Hand-over after the visit to the customer, a specialist maker of pallet wrapping equipment who sells and services through dealers.

They want a self-propelled pallet wrapping robot: the operator walks it to a standing pallet, and it then drives round the load by itself and winds stretch film on. Its buyers have too many pallet sizes and too little floor for a turntable.

**Volume and cost:** 300 a year. Works cost about 4,500 euros.

**Loads:** footprints from 600 by 400 mm upward, up to 2.0 m high. The film must also catch the pallet, whose deck lies 144 mm above the floor. A load of only 50 kg must stay where it stands.

**Film:** reels 500 mm wide, 230 mm across, 76 mm core, 16 kg. Each metre off the reel should cover at least 2.5 m of load.

**Room:** a free lane of 1.5 m round the pallet and doors of 2.4 m. Under 400 kg without film, for the dealers' tail lifts. Forklift tines are up to 120 by 40 mm.

**Work:** at least 70 m/min. Fifty pallets of 1,200 by 800 mm, twelve laps each, on one charge; recharged within twelve hours from a 230 V socket. The dealers' test kit is for 24 V, and the rating is 1,010 W with everything running.

**Place:** dry, dusty warehouses with level floors and people walking about. It must stop when it touches someone, must not crush a foot, and must not drop its film unit if a lift part breaks. EN 415-6 applies.

**The shop:** a sheet-metal and welding firm with its own assembly bay. Its press brake folds up to 2.5 m. There is 40,000 euros for all tooling, and two fitters build each machine.

# The design

Positions are in mm from the floor under the middle of the drive axle: x to the tail, y to the pallet side, z up. Masses and centres of mass are estimates until a machine is weighed.

## What the brief asks of the machine

- **Travel.** At 340 kg with film, rolling takes about 340 × 9.81 × 0.02 = 67 N. The film adds up to 105 N.
- **Lift.** Slide, film unit and full reel weigh about 62 kg, or 610 N.
- **Energy.** A lap round a 1,200 by 800 pallet is about 10 m. Twelve laps take 1.5 minutes, so fifty pallets at the full 1,010 W use about 1.3 kWh.

## Design decisions

1. **The pallet steers the robot.** A wheel on an arm rolls along the pallet while a spring turns the steering towards it. The alternative is a steering motor with a scanner, which would take a large share of 4,500 euros and need setting up by the dealer. The spring gives 33 Nm running straight. The wheel runs 366 ahead of the kingpin, so it presses with 33 / 0.366 = 90 N. A 50 kg load holds about 147 N at a friction of 0.3. The 260 wheel covers heights of 87 to 172, where the pallet's deck edge lies, and can be raised by 50.

2. **One motor drives two wheels through a differential.** The steering locks at 42 degrees with a wheelbase of 600, so the turn centre lies 600 / tan 42 = 666 from the centreline. The outer wheel then runs three times as far as the inner one, and a solid axle would scrub. Two hub motors would need two controllers. The transaxle's 36 Nm on 250 wheels gives 288 N against the 172 N needed, at 79 m/min.

3. **The mast reaches down behind the axle.** It runs from z 26 to 2,045, and the slide sits low on the film carriage. A stroke of 1,620 takes the 500 film from 80–580 up to 2,200, which leaves 200 to lap over a 2.0 m load. A mast standing on the deck would have to end 237 higher for the same stroke. The lifting eye would then be at 2,351, with 49 left under the door and more weight up high.

4. **The carriage hangs beside and behind the mast, and the nose balances it.** With a full reel at the top, the centre of mass lies about 143 ahead of the axle and 693 high. The front wheels lift at 9.81 × 143 / 693 = 2.0 m/s². Peak drive, 72 Nm / 0.125 m = 576 N, gives 1.6 to 1.7 on 341 to 365 kg with film. A carriage wholly behind the mast would cut into that margin. Both batteries stand ahead of the mast, and a 50 thick steel beam under the nose adds weight and stiffens the deck round the kingpin. The 400 kg limit caps what can be added there.

5. **A worm and chain lift, with a catch behind them.** The worm holds the carriage without a brake. Its 32 Nm on a 14-tooth sprocket pulls about 1,130 N at 74 mm/s, against 610 N. The carriage hangs on the chain through a sliding carrier that holds a sprung pawl clear. If the chain lets go, the pawl swings into slots at 50 pitch in the mast's back.

6. **Rollers take the offset load.** Some 600 N hangs about 320 to the side of the chain, a moment of 190 Nm. Two roller bars 190 apart take it as about 1,000 N each. Four rollers run in two channel rails and four more on the mast's own walls.

7. **One motor stretches the film.** Gears of 24, 72 and 24 teeth turn the fast roller at three times the slow one's speed. Two motors would allow any ratio but need a second controller. The fast roller's surface runs at up to 82 m/min, just above travel speed. A sprung dancer evens out the corners and sets the motor's speed; its spring gives 25 to 105 N of film tension.

8. **Contact stops the machine.** Two safety edges lie on a spring-strip bumper. A floating plate under the carriage opens one of three switches within 5 of its 18 travel. At 74 mm/s the other 13 allow 0.18 s to stop. A gate with a coded switch covers the driven rollers. All of these, with the stop button, sit in two channels through a safety relay that drops the contactor and disables the drives.

9. **24 V, 100 Ah.** Two 12 V AGM batteries hold 2.4 kWh, so fifty pallets use just over half. Everything running draws 42 A, behind a 50 A breaker. The on-board charger gives 12 A.

## How each family is made

- **Chassis, fork, slide and carriage frame:** S235 and S355 plate, laser-cut (the 50 thick nose beam flame-cut), tapped, welded and powder coated. This is the shop's own trade and needs no tools.
- **Mast:** two folded pieces of 3 mm S235, each 2,019 long, so they fit the press brake in one length. Hatches in the back give access and lie under an aluminium cover.
- **Pins, journals and axle:** turned bar. The gears are hobbed from C45.
- **Hood and fenders:** rotomoulded HDPE. **Side panels, skirt, pod, head cover and cap:** vacuum-formed ABS, trimmed after forming. At 300 a year their cheap tools beat injection moulds; the shapes need draft and rounded corners.
- **Grip:** a small injection mould. Both halves are the same piece.
- **Stretch rollers:** aluminium tube with vulcanised NBR and pressed-in steel journals.
- **Bought:** transaxle, gearmotors, controllers, relay, batteries, charger, screen, wheels, bearings, chain and sensors. Dealers can replace them from stock.

## Cables

Power units and the main board sit on one bulkhead behind the batteries. Looms run up inside the mast, and an energy chain feeds the carriage. The tiller's wires pass through the hollow kingpin. The pod and carriage boards share one RS-485 bus, which keeps the looms thin.

## Assembly

1. Weld and coat the frames; fit nose beam, transaxle and drive wheels.
2. Fit the steering head, fork, lever and spring.
3. Fit the power units, feeler, bumper, batteries, fenders, skirt and charger.
4. Build the mast with gearmotor, slide and foot plate; bolt it on with six M10 screws, then thread both chains.
5. Build the carriage on the bench and hang it with four M6 screws.
6. Fit hood, tiller, pod, covers and side panels, then load a reel.

For service, the side panels come off at two latches each. A battery is lifted 72 and drawn out sideways.

## Check against the brief

- **Cost, 4,500 euros:** not costed. Spring steering, one traction motor, one stretch motor and formed covers serve it.
- **Tooling, 40,000 euros, and two fitters:** not costed. Laser work and low-pressure moulds serve the first, bench-built groups the second. Whether that yields 300 a year isn't shown; the build has to be timed.
- **2.0 m loads and the pallet deck:** height met, film from 80 to 2,200. Stretched film narrows, so how much of the 64 below the deck is left is to be tested.
- **600 by 400 footprint:** to be tested. I estimate only 39 between carriage and load corners.
- **50 kg load stays put:** not met yet, and to be tested. The wheel presses with 90 N running straight, but the force rises as the steering turns towards the load, and the film pulls with up to 105 N as well. Across that pull the load bears only √(147² − 105²) = 103 N. For light loads the controller holds the dancer near 25 N, which leaves √(147² − 25²) = 145 N. A softer steering spring still has to be worked out, which may follow corners less closely.
- **Reel:** met, the carriage takes 500 wide, 230 across and a 76 core, with room for 250 across.
- **2.5 m per metre:** 3 m by gearing; slip is to be tested.
- **1.5 m lane:** 973 + 383 = 1,356 on the straight; corners to be tested.
- **2.4 m door:** met, 2,114 over the lifting eye with the carriage down, and 2,327 over the carriage when it is right up.
- **400 kg:** met at the rated 325 kg. My piece-by-piece estimate comes nearer 350.
- **Tines:** met, pockets 154 by 49 inside. The centre of mass lies over the rear tine, about 14 behind its middle without film and 38 with a full reel, so that tine carries everything and tipping on the forks is to be tested. If the nose rises, the front pocket's closed floor meets a 40 thick tine after 49 − 40 = 9.
- **70 m/min:** met, 79.
- **Fifty pallets:** 1.3 of 2.4 kWh by calculation; to be tested.
- **Recharge:** met, 54 Ah at 12 A is 4.5 of the twelve hours, and a full 100 Ah about 8.3 plus the final taper.
- **24 V, 1,010 W:** met, drives and logic draw 22 + 9 + 10 + 1.2 = 42 A, or about 1,010 W.
- **Stop on touch:** not met yet, and to be tested. The brake alone needs about 0.25 m from full speed if the drive wheels don't skid, and the band has about 0.32 m ahead of the tiller, which leaves little reaction time. With the reel at the top they do skid: at a friction of 0.6 they brake at 0.6 × 9.81 × (600 − 143) / (600 + 0.6 × 693) = 2.65 m/s², over 0.33 m. The band must reach further ahead, by a length still to be worked out, which costs room at corners. The bumper doesn't cover the feeler or the carriage. Both need sprung safety edges on their leading sides, whose travel and wiring are still to be worked out. The longer band, these edges and the softer steering spring aren't in the model below yet, and all of them hold up its release.
- **Foot under the carriage:** to be tested.
- **Broken lift part:** the pawl covers the chain; its shock load is to be tested, also on the roller bars. These are S355, because S235 would come near its yield; S355 bears half as much again. The test includes a broken worm or sprocket.
- **EN 415-6:** to be assessed. The start is to be announced by sounder and screen, with no flashing lamp; the sounder isn't in the model yet and has to be added.

Other weak spots: the spring brake can tip the robot in reverse, and two tail rollers 4 above the floor catch it. The slot leaves the mast open in torsion, so its twist is to be measured. The boards are shielded by covers, not sealed to IP54, so the need to work in dust stays open: they must be coated or get sealed boxes before release.

design.py (build123d, millimetres) builds the pieces and their assembly, and ends with product, the parts list, where each made piece names the folder of its shop programs. Its other words: bodies: what moves as one, the first standing still; joins: how the copies of a body hold; joints: a tree, each at 0 in the pose drawn; stops: copies that meet at the end of a range; couples: gears, screws, belts and cables; followers: pushed along until they touch; rolls: how it runs on the floor; springs: their two ends; order: each copy with the way it comes from, and how far; show: about six seconds of the product at work; along: threaded on before the wire is fixed; bends: pressed aside as the other moves; yearly: how many are made in a year; spec: the ratings, loads, sizes and flows of such a product; drives: what moves each axis; tools: tool points with their payload; harnesses: wires and cables with their ends, holds and runs, cut to length. Part 1 of 5:

FILE: design.py
"""Self-propelled pallet wrapping robot.

x points to the tail, y to the pallet side; the origin lies on the floor under the middle of the drive axle."""
from functools import cache
from math import acos, asin, atan, atan2, cos, degrees, pi, radians, sin, sqrt, tan

from build123d import *


# ---------------------------------------------------------------- chassis
HALF, SIDE_T, SIDE_X, SILL_Z = 365, 6, (-577, -130), 10
POCKET, POCKET_X = (160, 52, 3), (-497, -181)  # fork pockets: channels under the deck, 49 high inside, and where their middles lie
WELD_GAP, PRESS = 0.25, 0.04
DECK_Z = (257, 263)
DECK_NOSE = [(-748, 50, 60), (-726, 135, 100), (-668, 250, 100), (-590, 335, 20), (-577, 335)]
NOSE_BEAM = [(-645, 0, 40), (-732, 160, 10), (-687, 253, 100), (-609, 350, 20), (-582, 350, 5)]  # inside the skirt, clear of its notch
NOSE_BEAM_T, NOSE_BEAM_SCREWS = 50, [(-680, 170), (-605, 110)]  # it stiffens the deck round the kingpin, and balances mast and carriage
TAIL_ROLLER, TAIL_ROLLER_AT, TAIL_ARM_Y = (50, 20), (185, 29), (148, 158)  # anti-tip rollers, 4 above the floor
SHOULDER_D, SHOULDER_THREAD = 12, (10, 16)  # shoulder screws ISO 7379
ANCHOR_D, ANCHOR_NECK, ANCHOR_TIP, ANCHOR_LONG = 8, 6, 5.5, (25, 35)  # spring anchor pins DIN 1469
WALL_X, CHEEK_Y, TAIL_X, TAIL_Z = (-385, -380), (294, 300), (110, 120), (30, 470)
PEEP_HOLE, ARM_NOTCH = (-556, 176), (-500, 138)
NOSE_POSTS, SIDE_POSTS, POST_D, POST_SPIGOT = [(-716, 60), (-620, 234)], [(-390, 318), (-140, 318)], 16, 12
HOOD_SCREW_HOLE, HOOD_PEG_HOLE = 8, 22  # the side screws are driven from above through the mouths; the nose sits over the skirt's screws
BUSH_HOLE, BUSH_BORE = 25, 19  # cable bushes
DECK_BUSHES = [(-75, 115), (-75, 165), (-402, -292)]
BRIDGE_BAR, BRIDGE_HIGH, BRIDGE_FOOT, BRIDGE_LONG = 6, 14, 12, 48  # bars for cable ties
DECK_BRIDGES = [(-470, -60), (-260, -60), (-260, -287), (-20, -225), (20, -100), (20, -48)]
BULKHEAD_BRIDGES = [(-240, 395, 90), (-197, 395, 90), (-145, 395, 90), (-100, 395, 90), (-35, 652, 0), (66, 652, 0), (-14, 520, 90)]
SILL_BRIDGE, MAINS_BRIDGE, FORK_BRIDGE_X, EARTH_AT, KEY_AT = (-500, 110), (-256, 420), -80, (-270, 300), (-165, 284)
WASHER, WIDE_WASHER, END_WASHER, HANGER_WASHER, UNIT_WASHER = (6.4, 18, 1.6), (6.4, 25, 1.5), (8.4, 25, 3), (5.3, 18, 1.5), (4.3, 9, 0.8)

# ---------------------------------------------------------------- traction
WHEEL_D, WHEEL_W, WHEEL_RIM_D = 250, 50, 216
AXLE_Z = WHEEL_D / 2
SHAFT_D, HUB_Y = 20, (310, 366)  # DIN 6885 key 6 x 6
PAD_X, PAD_Y, PAD_Z, SADDLE = 40, 269, (140, 155), (110, 50, 20)
GEARBOX_Y, MOTOR_X, MOTOR_Y, BRAKE_Y = (-130, -45), -115, 135, 180

# ---------------------------------------------------------------- steering, in the fork's own frame: the kingpin is its z axis
KINGPIN_X, LOCK = -600, 42  # each way; a little further on the tiller would meet the nose skirt
FORK_HALF, FORK_T, FORK_TOP_Z, FORK_TAIL = 27, 8, (188, 200), 45
FRONT_D, FRONT_RIM_D, FRONT_Y = 200, 172, (125, 175)
FRONT_BEARING_Y = (127, 156)  # 6204
KING_Z, KING_BEARING_Z, KING_D, KING_SEAT_D, KING_FLATS = (180, 370), (259, 325), 32, 25, 20  # 6205
HOUSING_D, HOUSING_FLANGE, HOUSING_SPIGOT, HOUSING_BOLTS = 66, (108, 8.5), 62, 44
LEVER_Z, LEVER_HALF, LEVER_TAIL, SPRING_ARM, STOP_ARM, STOP_D = (343, 355), 15, 88, 80, 75, 30
# Let go, the steering swings right until the feeler arm meets a buffer; the lever's tail is relieved on that side, and meets its stop only if the arm is off.
STEER_BUFFER, STEER_BUFFER_STUD, STEER_BUFFER_RUN, BUFFER_SEAT_T, LEVER_RELIEF = (40, 30), (8, 23), 160, 10, 4
SPRING_ANCHOR, SPRING_Z, SPRING_PIN_D = (-240, 62), 380, 12
STEER_SPRING = {"wire": 5, "outer": 38, "active_coils": 40, "free_length": 250}  # 33 Nm running straight: 90 N on the pallet
CAM_R, CAM_THROW = 40, 6  # the lever's hub is an eccentric: its gap to the corner sensor, 5.4 to 1.2, tells the steering angle
CORNER_FACE, CORNER_ARM, CORNER_Z = 45, 66, sum(LEVER_Z) / 2
TILLER_PIN, TILLER_D, TILLER_WALL, TILLER_SWING = (-237, 98), 50, 2, 60
TILLER_LEAN, TILLER_FOOT, TILLER_RISE, TILLER_R, TILLER_BEND, TILLER_END = 5, 18, 145, 665, 65, 100
TILLER_BOSS, TILLER_WIRE_Z, TILLER_PLUG_T = (20, 51.2), 48, 6
TILLER_HOOK, TILLER_ANCHOR = (36, 34), (-45, 137)  # on the tiller's lug and on the right cheek
TILLER_SPRING = {"wire": 3.2, "outer": 20, "active_coils": 34, "free_length": 138}  # right down it lifts with 18 Nm, against 12.5 Nm of weight
TILLER_BUFFER, TILLER_BUFFER_STUD, BUFFER_Z, STOP_PLATE_Z = (40, 15), (8, 10), 180, 159  # it stops the returning tiller short of the hood
LOOP_D, LOOP_AT, LOOP_HALF, LOOP_R = 22, (-62, 82), 140, 45
GRIP, GRIP_SPAN, GRIP_SCREWS, GRIP_PARTING = (68, 64), (-8, 136), (15, 52), 0.1
ROCKER_HOLE, GRIP_PILOT, GRIP_COLLAR = (30, 22), 3.3, (2, 15)  # the collar: how proud and how long
FEELER_MOUNT, FEELER_BOLTS = (-150, 165), [(-33, 8), (33, 8), (0, -36)]
FEELER_TUBE, FEELER_R = (33.7, 4), 80
FEELER_KNEE, FEELER_SWEEP, FEELER_RUNS, FEELER_Z = 135, 17, (480, 570, 720), 265  # the arm's length and sweep keep the carriage clear of the load's corners
SLEEVE, SPINDLE_D, SPINDLE_Z = (40, 60), 20, (100, 405)
FEELER_D, FEELER_W, FEELER_WHEEL_Z, FEELER_HUB, FEELER_RISE = 260, 85, 130, 60, 50  # tyre 3.00-4

# ---------------------------------------------------------------- bumper
BUMPER_X, BUMPER_Z, BAND_T, PAD_T = (-820, -548), (20, 120), 1.5, 3  # a spring strip under a safety edge: a touch stops the drives
RIB, RIB_END = (28, 13), -571
BUMPER_SCREWS = [(-559, 28 + 28 * k) for k in range(4)]
BUMPER_PAD, EDGE_LEAD_X = ((-576, -537), (12, 128)), -596

# ---------------------------------------------------------------- mast and lift
MAST_X, MAST_HALF, MAST_Z, MAST_T = (130, 290), 100, (26, 2045), 3
MAST_MID = sum(MAST_X) / 2
MAST_IN = (MAST_X[0] + MAST_T, MAST_X[1] - MAST_T)
SLOT_X, BRUSH_FOOT, BRUSH_T, RETURN_Y, END_PLATE_T = (186, 229), 18, 1.5, -84, 10
BACK_TIES, BACK_TIE_HALF, HATCH_Y = [131 + 380 * k for k in range(6)], 16, (4, 16)  # the back is welded on by these; between them lie the service hatches
MAST_COVER_T, MAST_COVER_Z, MAST_COVER_SCREWS = 1.5, (MAST_Z[0], 2038), [(y, z) for y in (-70, -12) for z in BACK_TIES]
SLOT_GUARD, SLOT_GUARD_TOP = (20, 10, 1.5), 1736  # cold-rolled channel
FOOT_Z, FOOT_SCREW_X = 30, (160, 260)  # the foot plate is screwed in after the slide
FLANGE_HALF, MAST_BOLT_Y, MAST_BOLT_Z = 140, 120, (52, 345, 448)
LOOM_WINDOW, LOOM_Z, TAIL_WINDOWS = ((-97, 2), (270, 312)), 291, [(65, 235), (338, 438)]
RAIL, RAIL_Y = (40, 20, 3.5), 74
STROKE = 1620  # the film's top edge then reaches 2200
SLIDE_Y, SLIDE_Z, SLIDE_HALF, ARM_X, ARM_Y, ARM_Z = (26, 36), (55, 339), 74, (214, 224), 142, (75, 319)
ROLLER, ROLLER_Z, SIDE_ROLLER_Z, ROLLER_BAR = (32, 14), (102, 292), (72, 322), (25, 113)  # KR32
STUD_LONG, STUD_THREAD, SIDE_ROLLER_X = 25, 13, (MAST_IN[0] + 16.3, MAST_IN[1] - 16.3)
CABLE_GAP_Z, ARM_SCREWS = (165, 235), [(124, z) for z in (95, 150, 244, 299)]
CHAIN_PITCH, CHAIN_TEETH, CHAIN_SPAN, CHAIN_ROLLER, CHAIN_PLATE = 12.7, 14, 144, 8.5, 11.8  # ISO 606 08B-1
CHAIN_X, CHAIN_Y, IDLER_Z, LUG_Z = 185, -21, 151, 215
LUG, LUG_HOLES, LUG_HIGH, LUG_T = (36, 24), (25.4, 12.7), 8.9, 1.6  # ISO 606 attachment K2
SPROCKET_R = CHAIN_PITCH / 2 / sin(pi / CHAIN_TEETH)
SPROCKET_Z = IDLER_Z + CHAIN_SPAN * CHAIN_PITCH
# Fall catch: the carriage hangs on the chain carrier, which holds the pawl clear; without that pull the spring throws the pawl into the slots of the mast's back.
PAWL_AT, PAWL_T, PAWL_SWING, PAWL_TAIL, PAWL_TIP_D, PAWL_TOOTH = (260, 148), 8, 14, 60, 12, (35, -46)
PAWL_SPRING_ARM, PAWL_ANCHOR, CARRIER_GUIDES, CATCH_WASHER, CATCH_SHOULDER = 28, (233, 78), [(160, 175), (160, 255)], (12.2, 24, 1.5), 10
PAWL_SPRING = {"wire": 1.8, "outer": 12, "active_coils": 16, "free_length": 48}  # 55 N on the carrier, a tenth of what hangs on it
CATCH_SLOT, CATCH_SLOT_Z, CATCH_PITCH = (11, 32), 108, 50
SPROCKET_HUB, WORM_BOLTS, WORM_SPIGOT, WORM_OFFSET, LIFT_MOTOR_END = (-24, 3.6), 37.5, 60, 40, -250  # size 40 worm box
YOKE_HALF, YOKE_BAR, YOKE_Z, TENSION_Y = 24, (50, 8), 95, 14
DRAG_X, DRAG_Y, DRAG_Z, DRAG_SECTION, DRAG_SLACK = (148, 256), -78, (1110, 299), (18, 30), 20
DRAG_ARM_Z, LIFT_BUFFER, BUFFER = (263, 299), (240, 31), (20, 15)
DIVIDER_X, DIVIDER_Y, DIVIDER_LEGS, DIVIDER_LEG = (165, 215), (-61, -59), (1145, 1570, 1995), 40  # between the energy chain and the lift chain
POD_BOX_X, POD_BOX_Y, POD_BOX_Z, POD_BOX_SCREWS = 41, -12, (1046, 1428), [(-30, 1150), (-30, 1330)]
LOOM_Y = (-76, -30)  # the two runs of cables up the mast
MAST_BUSHES = [(LOOM_Y[0], LOOM_Z), (-18, LOOM_Z), (-58, 1064), (-58, 1392), (-25, 1645)]
MAST_BRIDGES = [(y, z) for y in LOOM_Y for z in (430, 700, 970)] + [(-48, 190), (-30, 1240), (-30, 1510), (-40, 1800)]
LIMIT_Y, ARM_BRIDGE_Z = -8, 212
TAB_WIDE, TAB_T, TAB_HIGH, TAB_EDGE = 40, 10, 22, 10  # the tabs that the head cover and the pod are screwed to
SENSOR_LONG, SENSOR_TAB_T, SENSOR_REACH, SENSOR_FOOT = 35, 5, 17, SIDE_ROLLER_X[0] - MAST_IN[0]  # M12 x 1, IEC 60947-5-2

# ---------------------------------------------------------------- film carriage
# The film runs from the reel round the infeed idler, the slow roller (210 degrees), the fast roller (139), the outfeed idler and the dancer;
# toward a small load it also wraps the exit idler.
BACK_X, BACK_Y, FLOOR_Z, TOP_Z, COVER_Z = (224, 229), (110, 500), (58, 66), (630, 636), 704
BACK_WINDOWS = [((385, 475), (120, 325)), ((195, 270), (320, 500)), ((420, 475), (410, 600))]
HEAD_Y, HEAD_END = 336, 590
REEL, REEL_D, REEL_CORE, FILM_Z = (371, 210), 230, 76.2, (80, 580)  # 3 inch core; there is room for a reel of 250
REEL_FELT = (60, 100, 4)  # squeezed to 3 under the reel's table, it keeps the reel from running on
MODULE, PINION_TEETH, WHEEL_TEETH, GEAR_W, GEAR_FACE, BACKLASH = 2, 24, 72, 20, 12, 0.2  # 1 to 3: 200 per cent of stretch
GEAR_CENTRES = MODULE * (PINION_TEETH + WHEEL_TEETH) / 2
ROW_Y, ROW_X = 418, [282 + k * GEAR_CENTRES for k in range(3)]  # motor, slow roller, fast roller
STRETCH_D, STRETCH_TUBE, STRETCH_Z, JOURNAL_D = 70, (60, 3), (75, 607), 15  # DIN 6885 key 5 x 5
TUBE_SOCKET, TUBE_SOCKET_DEEP, SLEEVE_MARGIN = 55, 17, 4  # the bored ends of the rollers' and the reel's tubes; what the rubber leaves bare
FLANGE_BOLTS, FLANGE_HIGH, MOTOR_BOLTS, MOTOR_SPIGOT, MOTOR_LONG = 26.5, 17, 26, 40, 210  # KFL002; size 62 gearhead
GEAR_Z, SET_SCREW_Z = TOP_Z[1] + FLANGE_HIGH, 14.5
IDLERS, IDLER_D = [(422, 355), (523, 476), (578, 484)], 32  # infeed, outfeed, exit; 25 from the driven rollers, for fingers
DANCER, DANCER_ARM, DANCER_SWING, DANCER_Z, DANCER_T, DANCER_HALF = (522, 353), 80, 30, (71, 618), 4, 12
DANCER_SPRING_ARM, DANCER_ANCHOR, DANCER_SPRING_Z, DANCER_STOP_ARM, HOOK_D = 52, (543, 267), 602, 55, 8
DANCER_SPRING = {"wire": 3, "outer": 19, "active_coils": 16, "free_length": 75}  # 25 to 105 N of film tension
GATE, GATE_WIDE, GATE_OUT, GATE_T, GATE_Z, CATCH_X = (248, 486), 296, 12, 1.5, (FLOOR_Z[1] + 1.6, TOP_Z[0] - 2.6), 426
SLOT_COVER_T, CATCH_GROMMET = 1.5, (9, 12, 7, 16, 1.5)
COVER_POSTS, PIN_D = [(252, 453), (572, 428)], 8
# However the crush plate tilts, it goes solid only where a hanger has used its travel; the cam beside that hanger has opened its switch after 5.
GUARD_Z, GUARD_T, GUARD_TRAVEL, GUARD_HANGERS, HANGER_D = 18, 2, 18, [(243, 168), (245, 452), (576, 416)], 10
CRUSH_CAMS, CRUSH_CAM_D, CRUSH_CAM_RAMP = [(270, 170, 90), (270, 456, -90), (570, 380, 180)], (20, 8), 10  # (x, y, bearing of the switch)
SWITCH, SWITCH_NOSE, SWITCH_SCREWS, SWITCH_ROLLER, SWITCH_TRAVEL = (50, 30, 16), 30, [(48, -10), (48, 10)], 12, 6
FLOOR_BRIDGES, FLOOR_WINDOW = [(430, 380, 0), (335, 335, 30)], [(375, 275, 10), (450, 250, 10), (505, 330, 10), (375, 330, 10)]
BACK_BUSHES, NODE_AT, PHOTOCELL = [(ROW_Y, 365), (370, 662)], (215, 580), (465, 675)
BACK_BRIDGES = [(160, 340, 90), (160, 460, 90), (250, 205, 0), (348, 365, 0), (345, 260, 90), (315, 480, 0), (385, 570, 90), (312, 110, 90)]

# ---------------------------------------------------------------- electrics
BATTERY, BATTERY_X, BATTERY_Y, TERMINAL = (330, 172, 212), -408, 188, (135, -50, 220)  # 12 V 100 Ah, M8 terminals
TRAY_T, TRAY_HIGH, TRAY_PLAY, STUD_Y = 2, 25, 2, 20
CLAMP_Z = DECK_Z[1] + TRAY_T + BATTERY[2]
BULKHEAD_X, BULKHEAD_HALF, BULKHEAD_TOP = (-171, -167), 280, 680
BULKHEAD_BUSHES = [(BATTERY_Y + TERMINAL[1], 490), (-4, 590), (20, 655), (-68, 292), (-245, 292)]
STUD_FACE = 30  # the height of the terminals over the bulkhead
POWER_UNITS = {  # middle (y, z), size, fixing screws, terminal studs
    "Breaker": ((220, 575), (76, 46), [(0, -31), (0, 31)], {"out": (-20, 0), "in": (20, 0)}),
    "Fuse block": ((78, 575), (100, 70), [(-58, -20), (58, -20)],
                   {"minus in": (-35, 15), "minus out": (-35, -15), "switched": (-2, -15), "plus in": (30, 15), "plus out": (30, -15)}),
    "Contactor": ((90, 465), (60, 60), [(-38, 18), (38, -18)], {"in": (18, 16), "out": (18, -16), "tap": (-14, -16)}),
    "Traction drive": ((118, 345), (180, 100), [(-98, -40), (98, -40), (-98, 40), (98, 40)], {"B-": (-75, 35), "B+": (-10, 35), "M1": (25, 35), "M2": (55, 35)}),
    **{name: ((y, 612), (60, 70), [(0, -43), (0, 43)], {}) for name, y in (("Safety relay", -230), ("Stretch drive", -165), ("Lift drive", -100))}}
UNIT_SOCKETS = {"Fuse block": {"outputs": (-2, 19)}, "Traction drive": {"control": (-70, -20), "brake": (72, -25)}, "Safety relay": {"control": (0, 0)},
                **dict.fromkeys(("Stretch drive", "Lift drive"), {"supply": (15, 22), "motor": (-15, -10), "control": (15, -16)})}
CHARGER_AT, CHARGER, CHARGER_SCREWS = (-150, 575), (170, 90, 60), [(-60, -53), (60, -53), (-60, 53), (60, 53)]
INLET_AT, INLET_HOLE, INLET_SCREWS, INLET_DEEP = (-215, 286), (28, 32), 20, 52  # IEC 60320 C14 with fuse drawer
MAIN_BOARD, MAIN_BOARD_AT, NODE_BOARD, BOARD_T, SPACER = (220, 80), (-147, 515), (150, 60), 1.6, 10
GUARD_POSTS, GUARD_POST = [(u, v) for u in (-105, 105) for v in (-20, 20)], 25
MAIN_HOLES = [*GUARD_POSTS, (0, -20), (0, 20)]
NODE_HOLES = [(u, v) for u in (-70, 70) for v in (-25, 25)]
MAIN_SOCKETS = {"J3": -99, "J4": -80, "J5": -50, "J8": 5, "J9": 38, "J10": 54, "J11": 72, "J12": 94}  # along the lower edge
MAIN_HEADERS, MAIN_INLET = {"J1": -78, "J6": -3, "J7": 62}, 95  # along the upper edge: safety relay, stretch drive, lift drive; logic supply
NODE_SOCKETS = {"J1": (-52, -18), "J2": (-31.5, -18), "J4": (-17, -18), "J5": (-2, -18), "J6": (13, -18), "J3": (30, -18), "J7": (47, -18), "J8": (62, -10), "J9": (-62, 6)}
POD_NODE_AT, STANDOFF_D, SPACER_STUD = (82, 1240), 4.2, (4, 6)
GUARD_BOX = (236, 52, SPACER + BOARD_T + GUARD_POST + 1.5)
NODE_BOX, NODE_BOX_SCREWS = (170, 100, 68), [(-97, 0), (97, 0)]

# ---------------------------------------------------------------- covers
SKIN = 3  # wall of the formed covers and of the fenders
HOOD_WALL, HOOD_Z = 5, 295
HOOD_RAILS = [  # half outlines (x, y, z) from the nose to the tail: floor, sides, belt, shoulder, crown, tray
    [(-720, 0, 295), (-708, 100, 295), (-686, 145, 295), (-622, 235, 295), (-522, 308, 295), (-250, 314, 295), (-5, 314, 295), (15, 290, 295)],
    [(-752, 0, 295), (-738, 108, 295), (-712, 160, 295), (-645, 255, 295), (-535, 338, 295), (-250, 344, 295), (22, 344, 295), (45, 315, 295)],
    [(-748, 0, 365), (-734, 108, 365), (-708, 160, 365), (-642, 255, 365), (-533, 338, 365), (-250, 344, 360), (76, 344, 355), (96, 318, 355)],
    [(-722, 0, 440), (-708, 106, 440), (-680, 158, 440), (-632, 254, 440), (-528, 338, 440), (-250, 344, 460), (84, 344, 490), (104, 320, 490)],
    [(-670, 0, 580), (-656, 106, 580), (-628, 158, 580), (-590, 245, 580), (-495, 336, 585), (-250, 344, 595), (100, 344, 605), (120, 320, 605)],
    [(-660, 0, 608), (-646, 106, 608), (-618, 158, 608), (-578, 236, 608), (-478, 318, 608), (-250, 324, 617), (100, 324, 628), (119, 302, 628)],
    [(-638, 0, 666), (-624, 106, 664), (-598, 158, 656), (-560, 218, 658), (-465, 280, 668), (-240, 290, 692), (88, 284, 712), (110, 260, 712)],
    [(-622, 0, 702), (-608, 106, 696), (-582, 156, 686), (-545, 190, 692), (-455, 212, 708), (-235, 222, 738), (74, 218, 764), (100, 198, 762)],
    [(-606, 0, 722), (-594, 104, 714), (-570, 148, 703), (-536, 168, 707), (-450, 184, 721), (-232, 190, 752), (66, 168, 779), (94, 152, 777)],
    [(-545, 0, 760), (-538, 80, 757), (-525, 110, 755), (-500, 124, 759), (-440, 134, 771), (-225, 140, 811), (50, 124, 815), (80, 106, 812)],
    [(-396, 0, 788), (-394, 48, 788), (-386, 76, 788), (-368, 94, 790), (-336, 102, 794), (-215, 108, 815), (-8, 96, 818), (16, 74, 818)],
    [(-366, 0, 745), (-364, 40, 745), (-358, 58, 745), (-345, 70, 745), (-322, 76, 745), (-215, 80, 745), (-26, 70, 745), (-10, 54, 745)],
    [(-346, 0, 745), (-344, 32, 745), (-340, 46, 745), (-331, 53, 745), (-316, 56, 745), (-215, 60, 745), (-38, 50, 745), (-30, 42, 745)]]
HOOD_CORNERS, HOOD_CREASES = [50, 16, 12, 40, 55, 120, 12, 14], [12, 16, 10, 8, 8, 36, 9, 8, 20, 12, 10]
HOOD_MOUTH = [(-590, 332, 14), (-222, 334, 14), (-196, 450, 14), (4, 518, 20), (4, 562, 20), (-62, 625, 20), (-62, 690, 20), (-410, 660, 20),
              (-430, 598, 14), (-552, 582, 20), (-590, 558, 14)]  # a battery is lifted 72 and drawn out sideways
HOOD_FLOOR_OPENING = [(-694, 95, 20), (-600, 215, 20), (-574, 296, 20), (-10, 296, 20), (-10, 115, 20), (72, 115, 20)]
DOOR_GAP, PANEL_NOSE_Y = 2, 136  # the side panels lap the hood
PANEL_OUTLINE = [(-624, 301, 8), (-540, 303, 200), (-203, 322, 8), (-184, 414, 30), (-166, 439, 30), (105, 510, 8), (116, 615, 100), (106, 712, 200),
                 (88, 786, 22), (-232, 764, 1500), (-536, 718, 200), (-590, 705, 35), (-645, 580, 200), (-704, 424, 6), (-641, 430, 14)]
LATCH_SEATS = [((-545, -239, 623), -32, 24, -19), ((71, -288, 653), 5, 25, 9)]  # middle, bearing and lean of the seat, lean of the latch
LATCH_POCKETS = [[(-98, -46), (-54, -70), (54, -58), (62, -12), (36, 110), (-66, 110)], [(-84, -46), (-8, -70), (110, -52), (110, 125), (-14, 125)]]
LATCH_BEZEL, LATCH_CUTOUT, LATCH_AXIS, LATCH_INSERT = (33, 100), (24, 86), 24, 7
BADGE_Y, BADGE_T, POCKET_RIM = 335, 2, 10
BADGE_OUTLINE = [(-506, 512), (-441, 386), (-270, 397), (-224, 480), (-44, 546), (-72, 572), (-466, 560)]
HOOK_X, HOOK_PATH = (-390, -285), [(SKIN - BADGE_Y, 440), (SKIN - BADGE_Y, 378), (-BADGE_Y, 360), (-BADGE_Y, 316)]
SIDE_COVER_OUTLINE = [(-192, 324, 8), (-58, 328, 6), (-54, 303, 8), (14, 305, 8), (18, 331, 6), (52, 334, 40), (88, 375, 60), (102, 474, 20), (90, 496, 8), (-162, 426, 16)]
SIDE_COVER_Y, SIDE_COVER_T, SIDE_COVER_BEVEL = 344, 12, 6
SIDE_COVER_SCREWS = [(-115, 380), (35, 380), (45, 450)]
SKIRT_Z, SKIRT_END = 204, -582
SKIRT_OUTLINE = [(-778, 0), (-756, 136), (-696, 258), (-612, 366), (-500, 366)]
SKIRT_NOTCH = [(-205, 150, 6), (205, 150, 6), (140, 242, 14), (-140, 242, 14)]
SKIRT_OPENING = [(-690, 92, 20), (-598, 208, 20), (-540, 285, 6)]
FENDER_Y, FENDER_EDGE = (300.1, 368), 7
FENDER_OUTLINE = [(-580, 263), (-10, 263), (60, 256), (104, 220), (118, 182), (166, 186), (177, 290), (170, 390), (152, 500), (111, 500), (102, 350), (48, 295), (-580, 295)]
FENDER_CORNERS = [7, 30, 26, 18, 8, 12, 46, 46, 16, 10, 30, 12, 7]
FENDER_SCREWS = [(140, 250), (135, 430)]
HEAD_X, HEAD_SCREW_X, HEAD_SCREW_Z = 40, MAST_X[0] - TAB_HIGH, (1678, 1991)
HEAD_RIM, HEAD_FACE = [(58, 1540), (100, 1603), (100, 2045)], [(56, 1602), (96, 1650), (96, 2040)]
HEAD_RECESS, HEAD_RECESS_DEPTH = [(42, 1634), (66, 1660), (66, 1968), (50, 1986)], 10
HEAD_INLET = [(123, 1551, 6), (123, 1598, 6), (60, 1631, 6), (60, 1595, 6)]  # air for the lift motor, through both lower corners
HEAD_SEAT, POD_SEAT, SCALLOP = (1.4, 0.02), (2.5, 0.03), (10, 70)  # depth and draft of the scallops that the screws sit in; their half width and length
VENT, VENT_Z, VENT_PITCH, VENT_COUNT = (118, 7), 1840, 31, 4
CAP_X, CAP_HALF, CAP_Z = (32, 297), 107, (2039, 2068)
CAP_SCREW_X = (152, 255)  # the front boss takes the eye by which the mast is raised; the whole robot is lifted by its fork pockets
CAP_SPIGOT, CAP_HOLE = 14, 15  # the bosses reach through the cap, so eye and screw are tightened on steel
POD_X, POD_Y, POD_Z, POD_LEAN = 162, -176, 1240, 5  # the middle of the pod's panel
POD_RIM = [(38, 1043), (138, 1026), (156, 980), (268, 980), (291, 990), (291, 1484), (268, 1494), (156, 1494), (138, 1447), (38, 1430)]
POD_FACE = [(-114, -194), (-30, -199), (-6, -201), (18, -201), (121, -197), (121, 194), (18, 196), (-6, 195), (-30, 191), (-114, 180)]
POD_WELL, POD_WELL_DEPTH = (88, 163), 14
SCREEN_V, SCREEN_BEZEL, SCREEN_CUTOUT, SCREEN_VIEW = 43, (162, 210), (138, 192), (88, 156)  # 7 inch panel, upright
BUTTON_U, BUTTON_V, BUTTON_HOLE = 36, (-92, -138), 22.3  # IEC 60947-5-1 hole
POD_SCREW_Y, POD_SCREW_Z = -MAST_HALF - TAB_HIGH, (1100, 1380)


# ---------------------------------------------------------------- modelling helpers
CUT, COMMON = Mode.SUBTRACT, Mode.INTERSECT
X, Y, Z = Vector(1, 0, 0), Vector(0, 1, 0), Vector(0, 0, 1)
BOTH = (-1, 1)
ON_BASE = (Align.CENTER, Align.CENTER, Align.MIN)


def polar(radius, degrees, centre=(0, 0)):
    return centre[0] + radius * cos(radians(degrees)), centre[1] + radius * sin(radians(degrees))


def grid(us, vs):
    return [(u, v) for u in us for v in vs]


def about(middle, half):
    return middle - half, middle + half


def level(z):
    return Plane.XY.offset(z)


def lengthwise(y):
    """The upright plane at y: sketches on it are (x, z)."""
    return Plane.XZ.offset(-y)


def crosswise(x):
    """The upright plane at x: sketches on it are (y, z)."""
    return Plane.YZ.offset(x)


def at(point, way=Z, x=None):
    """A place whose own z axis points along way."""
    return Location(Plane(origin=point, z_dir=way, x_dir=x))


def figure(corners):
    """A sketch bounded by corners (u, v) or (u, v, radius)."""
    with BuildSketch(mode=Mode.PRIVATE) as sketch:
        with BuildLine():
            Polyline([c[:2] for c in corners], close=True)
        make_face()
        for u, v, radius in (c for c in corners if len(c) == 3):
            fillet(sketch.vertices().sort_by_distance((u, v, 0))[0], radius)
    return sketch.sketch


def oblong(us, vs, radius=None):
    corners = [(us[0], vs[0]), (us[1], vs[0]), (us[1], vs[1]), (us[0], vs[1])]
    return [(*c, radius) for c in corners] if radius else corners


def symmetric(half):
    """Corners with their mirror images across the second coordinate."""
    return [*half, *((c[0], -c[1], *c[2:]) for c in reversed(half) if c[1])]


def shifted(corners, distance, closed=True):
    """The corners of a polyline moved to its left; inward, if it runs anticlockwise."""
    points, out = [Vector(*c[:2]) for c in corners], []
    lefts = [Z.cross(b - a).normalized() for a, b in zip(points, points[1:] + points[:1])]
    for k, point in enumerate(points):
        a, b = (lefts[k - 1], lefts[k]) if closed else (lefts[max(k - 1, 0)], lefts[min(k, len(points) - 2)])
        moved = point + (a + b) * (distance / (1 + a.dot(b)))
        out.append((moved.X, moved.Y, *corners[k][2:]))
    return out


def folded(path, thickness):
    """The section of a sheet that lies on the left of path; every bend has one thickness of inside radius."""
    near, far = list(path), shifted(path, thickness, closed=False)
    for k in range(1, len(path) - 1):
        a, b, c = (Vector(*p) for p in path[k - 1:k + 2])
        left = (b - a).cross(c - b).Z > 0
        near[k], far[k] = (*near[k], thickness * (1 + left)), (*far[k], thickness * (2 - left))
    return near + far[::-1]


def prism(corners, way, span, mode=Mode.ADD):
    """Extrudes a figure along X, Y or Z from span[0] to span[1]."""
    plane = crosswise if way is X else lengthwise if way is Y else level
    extrude(plane(span[0]) * figure(corners), amount=span[1] - span[0], dir=way, mode=mode)


def block(xs, ys, zs, mode=Mode.ADD):
    with Locations([tuple(sum(s) / 2 for s in (xs, ys, zs))]):
        Box(*(abs(b - a) for a, b in (xs, ys, zs)), mode=mode)


def rods(diameter, centres, way, span, mode=Mode.ADD):
    """Cylinders along X, Y or Z through centres, given in the other two coordinates."""
    plane = crosswise if way is X else lengthwise if way is Y else level
    with Locations([plane(sum(span) / 2).location * Pos(*c) for c in centres]):
        Cylinder(diameter / 2, abs(span[1] - span[0]), mode=mode)


def holes(diameter, centres, way, span):
    rods(diameter, centres, way, span, CUT)


def turned(profile, mode=Mode.ADD):
    """Revolves a profile (radius, z) about Z."""
    revolve(Plane.XZ * figure(profile), Axis.Z, mode=mode)


def stepped(steps, bore=0, start=0, edge=0.5, lead_in=False):
    """The profile of a shaft whose steps are (diameter, up to z), with both ends chamfered."""
    profile, z = [], start
    for diameter, end in steps:
        profile, z = profile + [(diameter / 2, z), (diameter / 2, end)], end
    (first, _), (last, _) = profile[0], profile[-1]
    inside = [(bore / 2 + edge, z), (bore / 2, z - edge), (bore / 2, start + edge), (bore / 2 + edge, start)] if lead_in else [(bore / 2, z), (bore / 2, start)]
    return [(first - edge, start), (first, start + edge), *profile[1:-1], (last, z - edge), (last - edge, z), *inside]


def hexagon(flats):
    return [polar(flats / sqrt(3), 60 * k) for k in range(6)]


def eased(points, blends, closed):
    """Each corner of a polyline with the two points where its blend begins and ends."""
    out = []
    for k, blend in zip(range(len(points)) if closed else range(1, len(points) - 1), blends):
        back, on = points[k - 1] - points[k], points[(k + 1) % len(points)] - points[k]
        reach = min(blend, 0.9 * back.length, 0.9 * on.length)
        out += [points[k] + back * min(reach / back.length, 0.45), points[k], points[k] + on * min(reach / on.length, 0.45)]
    return out if closed else [points[0], *out, points[-1]]


def lofted(rails, corner_blends, rail_blends, inset=0.0, pooling=0):
    """A solid lofted through closed rails, with every crease blended, and its surface moved in by inset, in tight corners the more by pooling.
    The rails run anticlockwise seen from the last one; the first and the last are flat and close it."""
    rings = [eased([Vector(p) for p in rail], corner_blends, True) for rail in rails]
    net = [list(row) for row in zip(*(eased(column, rail_blends, False) for column in zip(*rings)))]
    count = len(net[0])

    def moved_in(i, j):
        point = net[i][j]
        ups = [net[k + 1][j] - net[k][j] for k in (i - 1, i) if 0 <= k < len(net) - 1]
        normals = [side.cross(up).normalized() for side in (point - net[i][j - 1], net[i][(j + 1) % count] - point) for up in ups]
        mean = sum(normals, Vector()) / len(normals)
        move = mean.normalized() * (-inset * (2 - mean.length + pooling * (1 - mean.length) ** 2))
        if len(ups) == 1:
            end = (net[i][count // 3] - net[i][0]).cross(net[i][2 * count // 3] - net[i][0]).normalized()
            if abs(end.dot(ups[0].normalized())) > 0.01:  # an open rim stays in its plane
                move -= ups[0] * (move.dot(end) / ups[0].dot(end))
        return point + move

    if inset:
        net = [[moved_in(i, j) for j in range(count)] for i in range(len(net))]
    across = [span for i in range(0, len(net) - 1, 3) for span in ((i, i + 1), (i + 1, i + 2, i + 3))][:-1]
    along = [span for j in range(0, count, 3) for span in ((j, j + 1, j + 2), (j + 2, (j + 3) % count))]
    faces = [Face.make_bezier_surface([[net[i][j] for i in rows] for j in columns]) for rows in across for columns in along]
    faces += [Face(Wire([Edge.make_bezier(*(rim[j] for j in columns)) for columns in along])) for rim in (net[0], net[-1])]
    return Solid(Shell(faces))


def dished(floor, bevel, blend, inset, rise, foot=3):
    """The room of a recess: its floor lies on z = 0, and its walls spread by bevel for each mm that they rise."""
    rails = [[(u, v, z) for u, v in shifted(floor, d)] for d, z in ((2.4 * foot, 0), (0, 0), (-bevel * rise, rise))]
    return lofted(rails, [blend] * len(floor), [foot], -inset)


def sink(builder, recess, radius):
    """Cuts a recess, and rounds its rim."""
    add(recess, mode=CUT)
    fillet(builder.edges(Select.NEW), radius)


def bent(points, radius, diameter, wall=0):
    """Sweeps a rod or tube along points, with bends of that centre-line radius."""
    with BuildLine(mode=Mode.PRIVATE) as path:
        FilletPolyline(points, radius=radius)
    with BuildSketch(Plane(origin=points[0], z_dir=Vector(points[1]) - Vector(points[0])), mode=Mode.PRIVATE) as section:
        Circle(diameter / 2)
        if wall:
            Circle(diameter / 2 - wall, mode=CUT)
    sweep(section.sketch, path.wire())


# ---------------------------------------------------------------- standard parts
PITCH = {3: 0.5, 4: 0.7, 5: 0.8, 6: 1, 8: 1.25, 10: 1.5, 12: 1.75}
CAP_HEADS = {3: (5.5, 2.5), 4: (7, 3), 5: (8.5, 4), 6: (10, 5), 8: (13, 6), 10: (16, 8), 12: (18, 10)}  # ISO 4762: head, key
BUTTON_HEADS = {3: (5.7, 2), 4: (7.6, 2.5), 5: (9.5, 3), 6: (10.5, 4), 8: (14, 5), 10: (17.5, 6)}  # ISO 7380


def shank(d, length):
    return [(0, -length), (0.4 * d, -length), (d / 2, 0.1 * d - length), (d / 2, 0)]


@cache
def cap_screw(d, length):
    head, key = CAP_HEADS[d]
    with BuildPart() as screw:
        turned([*shank(d, length), (head / 2, 0), (head / 2, 0.9 * d), (0.45 * head, d), (0, d)])
        prism(hexagon(key), Z, (0.45 * d, d), CUT)
    return screw.part


@cache
def button_screw(d, length, flange=0):
    head, key = BUTTON_HEADS[d]
    with BuildPart() as screw:
        rim = [(flange / 2, 0), (flange / 2, 0.2 * d)] if flange else [(head / 2, 0), (head / 2, 0.08 * d)]
        turned([*shank(d, length), *rim, (0.45 * head, 0.22 * d), (0.35 * head, 0.42 * d), (0.24 * head, 0.55 * d), (0, 0.55 * d)])
        prism(hexagon(key), Z, (0.2 * d, d), CUT)
    return screw.part


@cache
def hex_bolt(d, length):
    with BuildPart() as bolt:
        turned([*shank(d, length), (0, 0)])
        prism(hexagon(CAP_HEADS[d][0]), Z, (0, 0.55 * d + 0.9))
    return bolt.part


@cache
def tapping_screw(d, length):
    with BuildPart() as screw:
        turned([(0, -length), (0.1 * d, -length), (d / 2, 0.8 * d - length), (d / 2, 0), (0.95 * d, 0), (0.95 * d, 0.48 * d), (0.62 * d, 0.83 * d), (0, 0.83 * d)])
        prism(hexagon(0.6 * d), Z, (0.4 * d, d), CUT)
    return screw.part


@cache
def nut(d, flats, height, collar=0):
    with BuildPart() as part:
        prism(hexagon(flats), Z, (0, height))
        rods(0.88 * flats, [(0, 0)], Z, (0, height + collar))
        Hole(d / 2)
    return part.part


@cache
def ring(bore, outside, height, edge=0):
    with BuildPart() as part:
        turned(stepped([(outside, height)], bore, 0, edge, True) if edge else oblong((bore / 2, outside / 2), (0, height)))
    return part.part


def inner_ring(bore, outside, width):
    return ring(bore, bore + 0.32 * (outside - bore), width, 0.5)


def outer_ring(bore, outside, width):
    return ring(bore + 0.32 * (outside - bore) + 0.2, outside, width, 0.5)


@cache
def flanged_bush(bore, outside, length, flange, thickness):
    """The flange stands on z = 0, the sleeve hangs below it."""
    with BuildPart() as bush:
        turned(stepped([(outside, 0), (flange, thickness)], bore, -length, 0.3))
    return bush.part


@cache
def dowel(d, end, start=0):
    with BuildPart() as pin:
        turned(stepped([(d, end)], start=start))
    return pin.part


@cache
def grooved_pin(d, length):
    """The ridges of its grooves are drawn as a band"""
    with BuildPart() as pin:
        turned(stepped([(d + 2 * PRESS, 0.3 * length), (d, length)]))
    return pin.part


@cache
def insert(d, length):
    with BuildPart() as part:
        turned(oblong((d / 2, d / 2 + 0.5), (-length, 0)))
    return part.part


def keyway(width, length, middle, xs, mode=CUT):
    """A DIN 6885 A key or its seat, along Z on the +X side of a shaft."""
    with BuildSketch(crosswise(xs[0]), mode=Mode.PRIVATE) as seat:
        with Locations((0, middle)):
            SlotOverall(length, width, rotation=90)
    extrude(seat.sketch, xs[1] - xs[0], X, mode=mode)


def key(width, length, shaft):
    with BuildPart() as part:
        keyway(width, length, 0, (shaft / 2 - 0.6 * width, shaft / 2 + 0.4 * width), Mode.ADD)
    return part.part


def hub_keyway(width, bore, zs):
    block((0, bore / 2 + 0.46 * width), about(0, width / 2), zs, CUT)


def coil(sizes, length):
    return ring(sizes["outer"] - 2 * sizes["wire"], sizes["outer"], length)


@cache
def shoulder_screw(length):
    """Its shoulder stands on z = 0."""
    with BuildPart() as screw:
        turned(stepped([(SHOULDER_THREAD[0], 0), (SHOULDER_D - 0.03, length), (18, length + 8)], start=-SHOULDER_THREAD[1]))
        prism(hexagon(6), Z, (length + 3, length + 8), CUT)
    return screw.part


@cache
def anchor_pin(length):
    """The middle of its neck is z = 0. The ridges of its grooves are drawn as a band"""
    foot = ANCHOR_TIP - length
    with BuildPart() as pin:
        turned(stepped([(ANCHOR_D + 2 * PRESS, foot + 8), (ANCHOR_D, -2), (ANCHOR_NECK, 2), (ANCHOR_D, ANCHOR_TIP)], start=foot))
    return pin.part


def make_lifting_eye():
    """DIN 580 M10."""
    with BuildPart() as eye:
        turned([*shank(10, 17), (12.5, 0), (12.5, 4), (7, 9), (0, 9)])
        with Locations(at((0, 0, 23), Y, Z)):
            Torus(17.5, 5)
    return eye.part


def make_buffer(sizes=BUFFER, stud=(6, 8)):
    with BuildPart() as buffer:
        turned(stepped([(stud[0], 0), sizes], start=-stud[1]))
    return buffer.part


def make_sensor():
    """Its face is at z = 0 and looks down; the cable leaves at the top."""
    with BuildPart() as sensor:
        turned(stepped([(10.5, 2), (12, SENSOR_LONG + 3), (7, SENSOR_LONG + 6)]))
    return sensor.part


def hex_spacer(length, stud):
    with BuildPart() as spacer:
        prism(hexagon(5.5), Z, (0, length))
        rods(3, [(0, 0)], Z, (-stud, 0))
        holes(3, [(0, 0)], Z, (length - 7, length))
    return spacer.part


def make_tie_bridge():
    with BuildPart() as bridge:
        end, gap = BRIDGE_LONG / 2, BRIDGE_LONG / 2 - BRIDGE_FOOT
        half = [(end, BRIDGE_HIGH, 5), (end, 0), (gap, 0), (gap, BRIDGE_HIGH - BRIDGE_BAR, 2)]
        prism(half + [(-c[0], *c[1:]) for c in half[::-1]], Y, about(0, BRIDGE_BAR / 2))
    return bridge.part


# ---------------------------------------------------------------- chassis
POCKET_UNDER = DECK_Z[0] - POCKET[1]
STEER = Pos(KINGPIN_X, 0) * Rot(0, 0, -LOCK)
HOUSING_SCREWS = [polar(HOUSING_BOLTS, 45 + 90 * k) for k in range(4)]
DECK_TAPS = [(KINGPIN_X + x, y) for x, y in HOUSING_SCREWS] + symmetric([(BATTERY_X, STUD_Y)])
MAST_BOLTS = grid(about(0, MAST_BOLT_Y), MAST_BOLT_Z)
CORNER_SEAT = at((KINGPIN_X - CORNER_ARM, 0, CORNER_Z), -X, -Z)


def pocket_sides(k):
    return about(POCKET_X[k], POCKET[0] / 2 + WELD_GAP)


def make_deck():
    with BuildPart() as deck:
        waist = pocket_sides(1)[1]
        prism(symmetric([*DECK_NOSE, (SIDE_X[0], HALF), (waist, HALF), (waist, CHEEK_Y[1], 4), (TAIL_X[0], CHEEK_Y[1])]), Z, DECK_Z)
        holes(HOUSING_SPIGOT + 0.4, [(KINGPIN_X, 0)], Z, DECK_Z)
        holes(8, DECK_TAPS, Z, DECK_Z)
        holes(11, symmetric(NOSE_BEAM_SCREWS), Z, DECK_Z)
        holes(BUSH_HOLE, DECK_BUSHES, Z, DECK_Z)
    return deck.part


def make_fork_pocket():
    wide, _, wall = POCKET
    with BuildPart() as pocket:
        prism(folded([(-wide / 2, DECK_Z[0]), (-wide / 2, POCKET_UNDER), (wide / 2, POCKET_UNDER), (wide / 2, DECK_Z[0])], wall), Y, about(0, HALF))
    return pocket.part


def make_nose_beam(tapped=True):
    back, top, notch = NOSE_BEAM[-1][0], DECK_Z[0], KING_D / 2 + 6
    with BuildPart() as beam:
        prism(symmetric([*NOSE_BEAM, (back, notch, 5), (KINGPIN_X - notch, notch, 15)]), Z, (top - NOSE_BEAM_T, top))
        if tapped:
            holes(10, symmetric(NOSE_BEAM_SCREWS), Z, (top - 22, top))
    return beam.part


def make_tail_arm():
    (x, z), t = TAIL_ROLLER_AT, TAIL_ARM_Y[1] - TAIL_ARM_Y[0]
    with BuildPart() as arm:
        prism([(TAIL_X[1], TAIL_Z[0]), (x - 20, z - 15, 10), (x + 15, z - 15, 12), (x + 15, z + 14, 12), (TAIL_X[1], TAIL_Z[0] + 60)], Y, (0, t))
        holes(SHOULDER_THREAD[0], [TAIL_ROLLER_AT], Y, (0, t))
    return arm.part


def make_left_side_plate(front=((SIDE_X[0], POCKET_UNDER),)):
    (_, a), (b, _) = pocket_sides(0), pocket_sides(1)
    with BuildPart() as plate:
        prism([(SIDE_X[0], SILL_Z), (SIDE_X[1], SILL_Z, 3), (SIDE_X[1], POCKET_UNDER), (b, POCKET_UNDER), (b, DECK_Z[0]), (a, DECK_Z[0]),
               (a, POCKET_UNDER), *front], Y, (0, SIDE_T))
        holes(6, BUMPER_SCREWS, Y, (0, SIDE_T))
        if len(front) == 1:
            holes(9, [PEEP_HOLE], Y, (0, SIDE_T))
    return plate.part


def make_right_side_plate():
    """Notched for the feeler arm at full lock"""
    return make_left_side_plate(((ARM_NOTCH[0], POCKET_UNDER), (*ARM_NOTCH, 10), (SIDE_X[0], ARM_NOTCH[1], 3)))


def make_front_wall():
    with BuildPart() as wall:
        block(WALL_X, about(0, HALF - SIDE_T), (SILL_Z + 10, DECK_Z[0]))
    return wall.part


def make_axle_cheek():
    (a, b), slot = pocket_sides(1), 29
    with BuildPart() as cheek:
        prism([(WALL_X[1], SILL_Z + 10), (-slot, SILL_Z + 10, 5), (-slot, AXLE_Z + slot, 25), (slot, AXLE_Z + slot, 25), (slot, TAIL_Z[0], 5), (TAIL_X[1], TAIL_Z[0]),
               (TAIL_X[1], 200, 5), (158, 220, 10), (152, TAIL_Z[1], 10), (TAIL_X[0], TAIL_Z[1]), (TAIL_X[0], DECK_Z[0]),
               (b, DECK_Z[0]), (b, POCKET_UNDER), (a, POCKET_UNDER), (a, DECK_Z[0]), (WALL_X[1], DECK_Z[0])], Y, (0, CHEEK_Y[1] - CHEEK_Y[0]))
        holes(6, FENDER_SCREWS, Y, (0, 10))
        prism(oblong((WALL_X[1] + 35, -85), (55, 170), 30), Y, (0, 10), CUT)
    return cheek.part


def make_tail_plate():
    with BuildPart() as plate:
        block(TAIL_X, about(0, CHEEK_Y[0]), TAIL_Z)
        prism(oblong(*LOOM_WINDOW, 12), X, TAIL_X, CUT)
        prism(oblong(about(INLET_AT[0], INLET_HOLE[0] / 2), about(INLET_AT[1], INLET_HOLE[1] / 2), 2), X, TAIL_X, CUT)
        for side in BOTH:  # hand holes to the brake release and the axle
            for zs in ((62, 228), (355, 435)):
                prism(oblong(about(side * 215, 52), zs, 25), X, TAIL_X, CUT)
        for zs in TAIL_WINDOWS:
            prism(oblong(about(0, 88), zs, 20), X, TAIL_X, CUT)
        holes(10, MAST_BOLTS, X, TAIL_X)
        holes(5, [EARTH_AT], X, TAIL_X)
        holes(BUTTON_HOLE, [KEY_AT], X, TAIL_X)
        holes(3, grid(about(INLET_AT[0], INLET_SCREWS), INLET_AT[1:]), X, TAIL_X)
    return plate.part


def make_axle_saddle():
    with BuildPart() as saddle:
        Box(*SADDLE, align=ON_BASE)
        holes(10, grid(about(0, PAD_X), [0]), Z, (0, SADDLE[2]))
    return saddle.part


def post(steps, thread, depth):
    """A post that is welded on at its foot and tapped at its top."""
    with BuildPart() as part:
        turned(stepped(steps))
        holes(thread, [(0, 0)], Z, (steps[-1][1] - depth, steps[-1][1]))
    return part.part


def make_hood_post():
    return post([(POST_D, HOOD_Z - SKIN - DECK_Z[1]), (POST_SPIGOT, HOOD_Z - DECK_Z[1])], 6, 14)


def unit_screws():
    return [(y + u, z + v) for (y, z), _, screws, _ in POWER_UNITS.values() for u, v in screws]


def around(middle, offsets):
    return [(middle[0] + u, middle[1] + v) for u, v in offsets]


def make_bulkhead():
    half = [(BULKHEAD_HALF, DECK_Z[1]), (BULKHEAD_HALF, BULKHEAD_TOP - 50, 20), (BULKHEAD_HALF - 40, BULKHEAD_TOP, 20)]
    with BuildPart() as bulkhead:
        prism(half + [(-c[0], *c[1:]) for c in half[::-1]], X, BULKHEAD_X)
        holes(BUSH_HOLE, BULKHEAD_BUSHES, X, BULKHEAD_X)
        holes(4, unit_screws() + around(CHARGER_AT, CHARGER_SCREWS), X, BULKHEAD_X)
        holes(3, around(MAIN_BOARD_AT, MAIN_HOLES), X, BULKHEAD_X)
    return bulkhead.part


def make_gusset():
    with BuildPart() as gusset:
        prism([(0, 0), (120, 0), (120, 15, 5), (15, 160, 5), (0, 160)], Y, about(0, 2))
    return gusset.part


def tray(xs, ys, height, t, sides=((1, 1), (1, 1))):
    """A sheet on z = 0 with flanges folded up; sides says which of the ends in x and in y have one."""
    for way, span, across, ends, others in ((Y, xs, ys, sides[0], sides[1]), (X, ys, xs, sides[1], sides[0])):
        path = [(span[0], height)] * ends[0] + [(span[0], 0), (span[1], 0)] + [(span[1], height)] * ends[1]
        prism(folded(path, t), way, (across[0] + 2.5 * t * others[0], across[1] - 2.5 * t * others[1]))


def make_battery_tray():
    with BuildPart() as part:
        tray(*(about(0, side / 2 + TRAY_PLAY + TRAY_T) for side in BATTERY[:2]), TRAY_HIGH, TRAY_T)
    return part.part


def make_tray_liner():
    """Foam tape, drawn as squeezed; it takes up the tolerance of the battery's case."""
    with BuildPart() as liner:
        prism(window([side + 2 * TRAY_PLAY for side in BATTERY[:2]], 8 + TRAY_PLAY), Z, (5, TRAY_HIGH))
        prism(window(BATTERY[:2], 8), Z, (5, TRAY_HIGH), CUT)
    return liner.part

def make_battery_clamp():
    with BuildPart() as clamp:
        prism(folded([(-30, 22), (-30, 0), (30, 0), (30, 22)], 3), Y, about(0, BATTERY_Y + 60))
        holes(9, symmetric([(0, STUD_Y)]), Z, (0, 3))
    return clamp.part


# ---------------------------------------------------------------- traction
def make_transaxle():
    """Gear case with the differential, axle tubes and mounting pads."""
    with BuildPart() as axle:
        prism(symmetric([(78, 82, 70), (MOTOR_X - 60, 58, 52)]), Y, GEARBOX_Y)
        rods(50, [(0, 0)], Y, about(0, HUB_Y[0] - 4))
        rods(80, [(0, 0)], Y, (GEARBOX_Y[0] - 25, GEARBOX_Y[1] + 25))
        for side in BOTH:
            block(about(0, SADDLE[0] / 2), about(side * PAD_Y, 20), [z - AXLE_Z for z in PAD_Z])
            holes(25.1, [(0, 0)], Y, (side * 20, side * HUB_Y[0]))
        holes(11, grid(about(0, PAD_X), about(0, PAD_Y)), Z, (0, 40))
    return axle.part


def make_traction_motor():
    with BuildPart() as motor:
        turned(stepped([(112, 14), (102, 160), (108, MOTOR_Y - GEARBOX_Y[1])], edge=2))
        block((25, 55), (-52, -20), (140, 178))  # lead outlet
    return motor.part


def make_traction_brake():
    with BuildPart() as brake:
        turned(stepped([(84, 8), (90, BRAKE_Y - MOTOR_Y)], edge=3))
        block((30, 50), (-40, -15), (22, 38))  # lead outlet
        rods(8, [(34, 34)], X, (0, 190))  # hand release
        rods(16, [(34, 34)], X, (170, 205))
    return brake.part


def make_half_shaft():
    with BuildPart() as shaft:
        turned(stepped([(25, HUB_Y[0]), (SHAFT_D - 0.02, HUB_Y[1] - 0.5)], start=20.2))
        keyway(6, 40, sum(HUB_Y) / 2, (SHAFT_D / 2 - 3.6, SHAFT_D))
        holes(8, [(0, 0)], Z, (HUB_Y[1] - 22, HUB_Y[1]))
    return shaft.part


def make_drive_wheel():
    rim, inner = WHEEL_RIM_D / 2, HALF - WHEEL_W
    with BuildPart() as wheel:
        turned([(SHAFT_D / 2, HUB_Y[0]), (24, HUB_Y[0]), (27, HALF - 18, 5), (rim - 11, HALF - 20, 5), (rim - 8, inner), (rim, inner), (rim, HALF), (rim - 9, HALF, 2),
                (rim - 13, HALF - 11, 6), (24, HALF - 9, 4), (21, HUB_Y[1], 2), (SHAFT_D / 2, HUB_Y[1])])
        hub_keyway(6, SHAFT_D, HUB_Y)
    return wheel.part


def tyre(rim, outside, span):
    with BuildPart() as part:
        turned([(rim / 2, span[0]), (outside / 2, span[0] + 1, 8), (outside / 2, span[1] - 1, 8), (rim / 2, span[1])])
    return part.part


def make_drive_tyre():
    return tyre(WHEEL_RIM_D, WHEEL_D, (HALF - WHEEL_W, HALF))


# ---------------------------------------------------------------- steering
TILLER_UP = Vector(-sin(radians(TILLER_LEAN)), 0, cos(radians(TILLER_LEAN)))
TILLER_BACK = Y.cross(TILLER_UP)
TILLER_ON = TILLER_UP.rotate(Axis.Y, TILLER_BEND)
TILLER_TANGENT = TILLER_R * tan(radians(TILLER_BEND / 2))
TILLER_CORNER = TILLER_UP * (TILLER_RISE + TILLER_TANGENT)
TILLER_PATH = [TILLER_UP * -TILLER_FOOT, TILLER_CORNER, TILLER_CORNER + TILLER_ON * (TILLER_TANGENT + TILLER_END)]
TILLER_WIRE_WAY = (TILLER_BACK - Y * 0.6).normalized()
GRIP_PLANE = Plane(TILLER_CORNER + TILLER_ON * TILLER_TANGENT, Y.cross(TILLER_ON), TILLER_ON)
FORK_NOSE = TILLER_PIN[0] + TILLER_D / 2 / TILLER_UP.Z - (BUFFER_Z - TILLER_BUFFER[0] / 2 + 0.5 - TILLER_PIN[1]) * tan(radians(TILLER_LEAN)) + TILLER_BUFFER[1]
FEELER_WAY = Vector(*polar(1, 90 + FEELER_SWEEP))
FEELER_PATH = [Vector(FEELER_MOUNT[0], y, FEELER_MOUNT[1]) for y in (FORK_HALF + 2 * FORK_T, FEELER_KNEE)]
FEELER_PATH += [Vector(FEELER_MOUNT[0], FEELER_KNEE, z) + FEELER_WAY * run for run, z in zip(FEELER_RUNS, (FEELER_MOUNT[1], FEELER_Z, FEELER_Z))]
FEELER_AT = FEELER_PATH[-1] + FEELER_WAY * (SLEEVE[0] / 2)
FEELER_BACK = FEELER_WAY.cross(Z)
BUFFER_SEAT = STEER * at(FEELER_PATH[1] + FEELER_WAY * STEER_BUFFER_RUN + FEELER_BACK * (FEELER_TUBE[0] / 2 + STEER_BUFFER[1]), -FEELER_BACK, FEELER_WAY)
SEAT_MITRE = LOCK - FEELER_SWEEP
SEAT_REACH = (HALF - SIDE_T - BUFFER_SEAT.position.Y) / cos(radians(SEAT_MITRE))
SEAT_ENDS = (SEAT_REACH, SEAT_REACH + BUFFER_SEAT_T * tan(radians(SEAT_MITRE)))
LOOP_PATH = [(0, y, z) for y, z in zip((TILLER_D / 2, LOOP_HALF, LOOP_HALF, TILLER_D / 2), (LOOP_AT[0], *LOOP_AT, LOOP_AT[1]))]
E_CLIP, E_CLIP_MOUTH = (15, 29, 1.5), 12.6  # DIN 6799, for shafts of 16 to 24: groove, outside, thickness
CLIP_Z = (FEELER_Z - SLEEVE[1] / 2 - FEELER_RISE - E_CLIP[2], FEELER_Z + SLEEVE[1] / 2)


def make_left_fork_cheek():
    x, z = TILLER_PIN
    with BuildPart() as cheek:
        prism([(FORK_TAIL, FORK_TOP_Z[1]), (FORK_NOSE, FORK_TOP_Z[1]), (x + 29, z + 40, 12), (x - 21, z + 16, 20), (x - 21, z - 21, 20), (FORK_TAIL, z - 26, 20)], Y, (0, FORK_T))
        holes(12.2, [TILLER_PIN], Y, (0, FORK_T))
        holes(25 + WELD_GAP, [(0, FRONT_D / 2)], Y, (0, FORK_T))
    return cheek.part


def make_right_fork_cheek():
    with BuildPart() as cheek:
        add(make_left_fork_cheek())
        holes(8, around(FEELER_MOUNT, FEELER_BOLTS), Y, (0, FORK_T))
        holes(ANCHOR_D, [TILLER_ANCHOR], Y, (0, FORK_T))
    return cheek.part


def make_fork_crown():
    with BuildPart() as crown:
        block((FORK_NOSE, FORK_TAIL), about(0, FORK_HALF), FORK_TOP_Z)
        holes(KING_D + WELD_GAP, [(0, 0)], Z, FORK_TOP_Z)
    return crown.part


def make_stop_plate():
    with BuildPart() as plate:
        block((0, FORK_T), about(0, FORK_HALF), (STOP_PLATE_Z, FORK_TOP_Z[0]))
        holes(TILLER_BUFFER_STUD[0], [(0, BUFFER_Z)], X, (0, FORK_T))
    return plate.part


def make_kingpin(flats=True):
    """Hollow, for the tiller's wires; the top is threaded M20 x 1.5."""
    neck = LEVER_Z[1] - 1
    with BuildPart() as pin:
        turned(stepped([(KING_D, KING_BEARING_Z[0]), (KING_SEAT_D, neck), (17.5, neck + 3), (20, KING_Z[1])], 9, KING_Z[0], 1))
        for side in BOTH if flats else ():
            block((side * KING_FLATS / 2, side * 20), (-20, 20), (LEVER_Z[0] - 1, neck), CUT)
    return pin.part
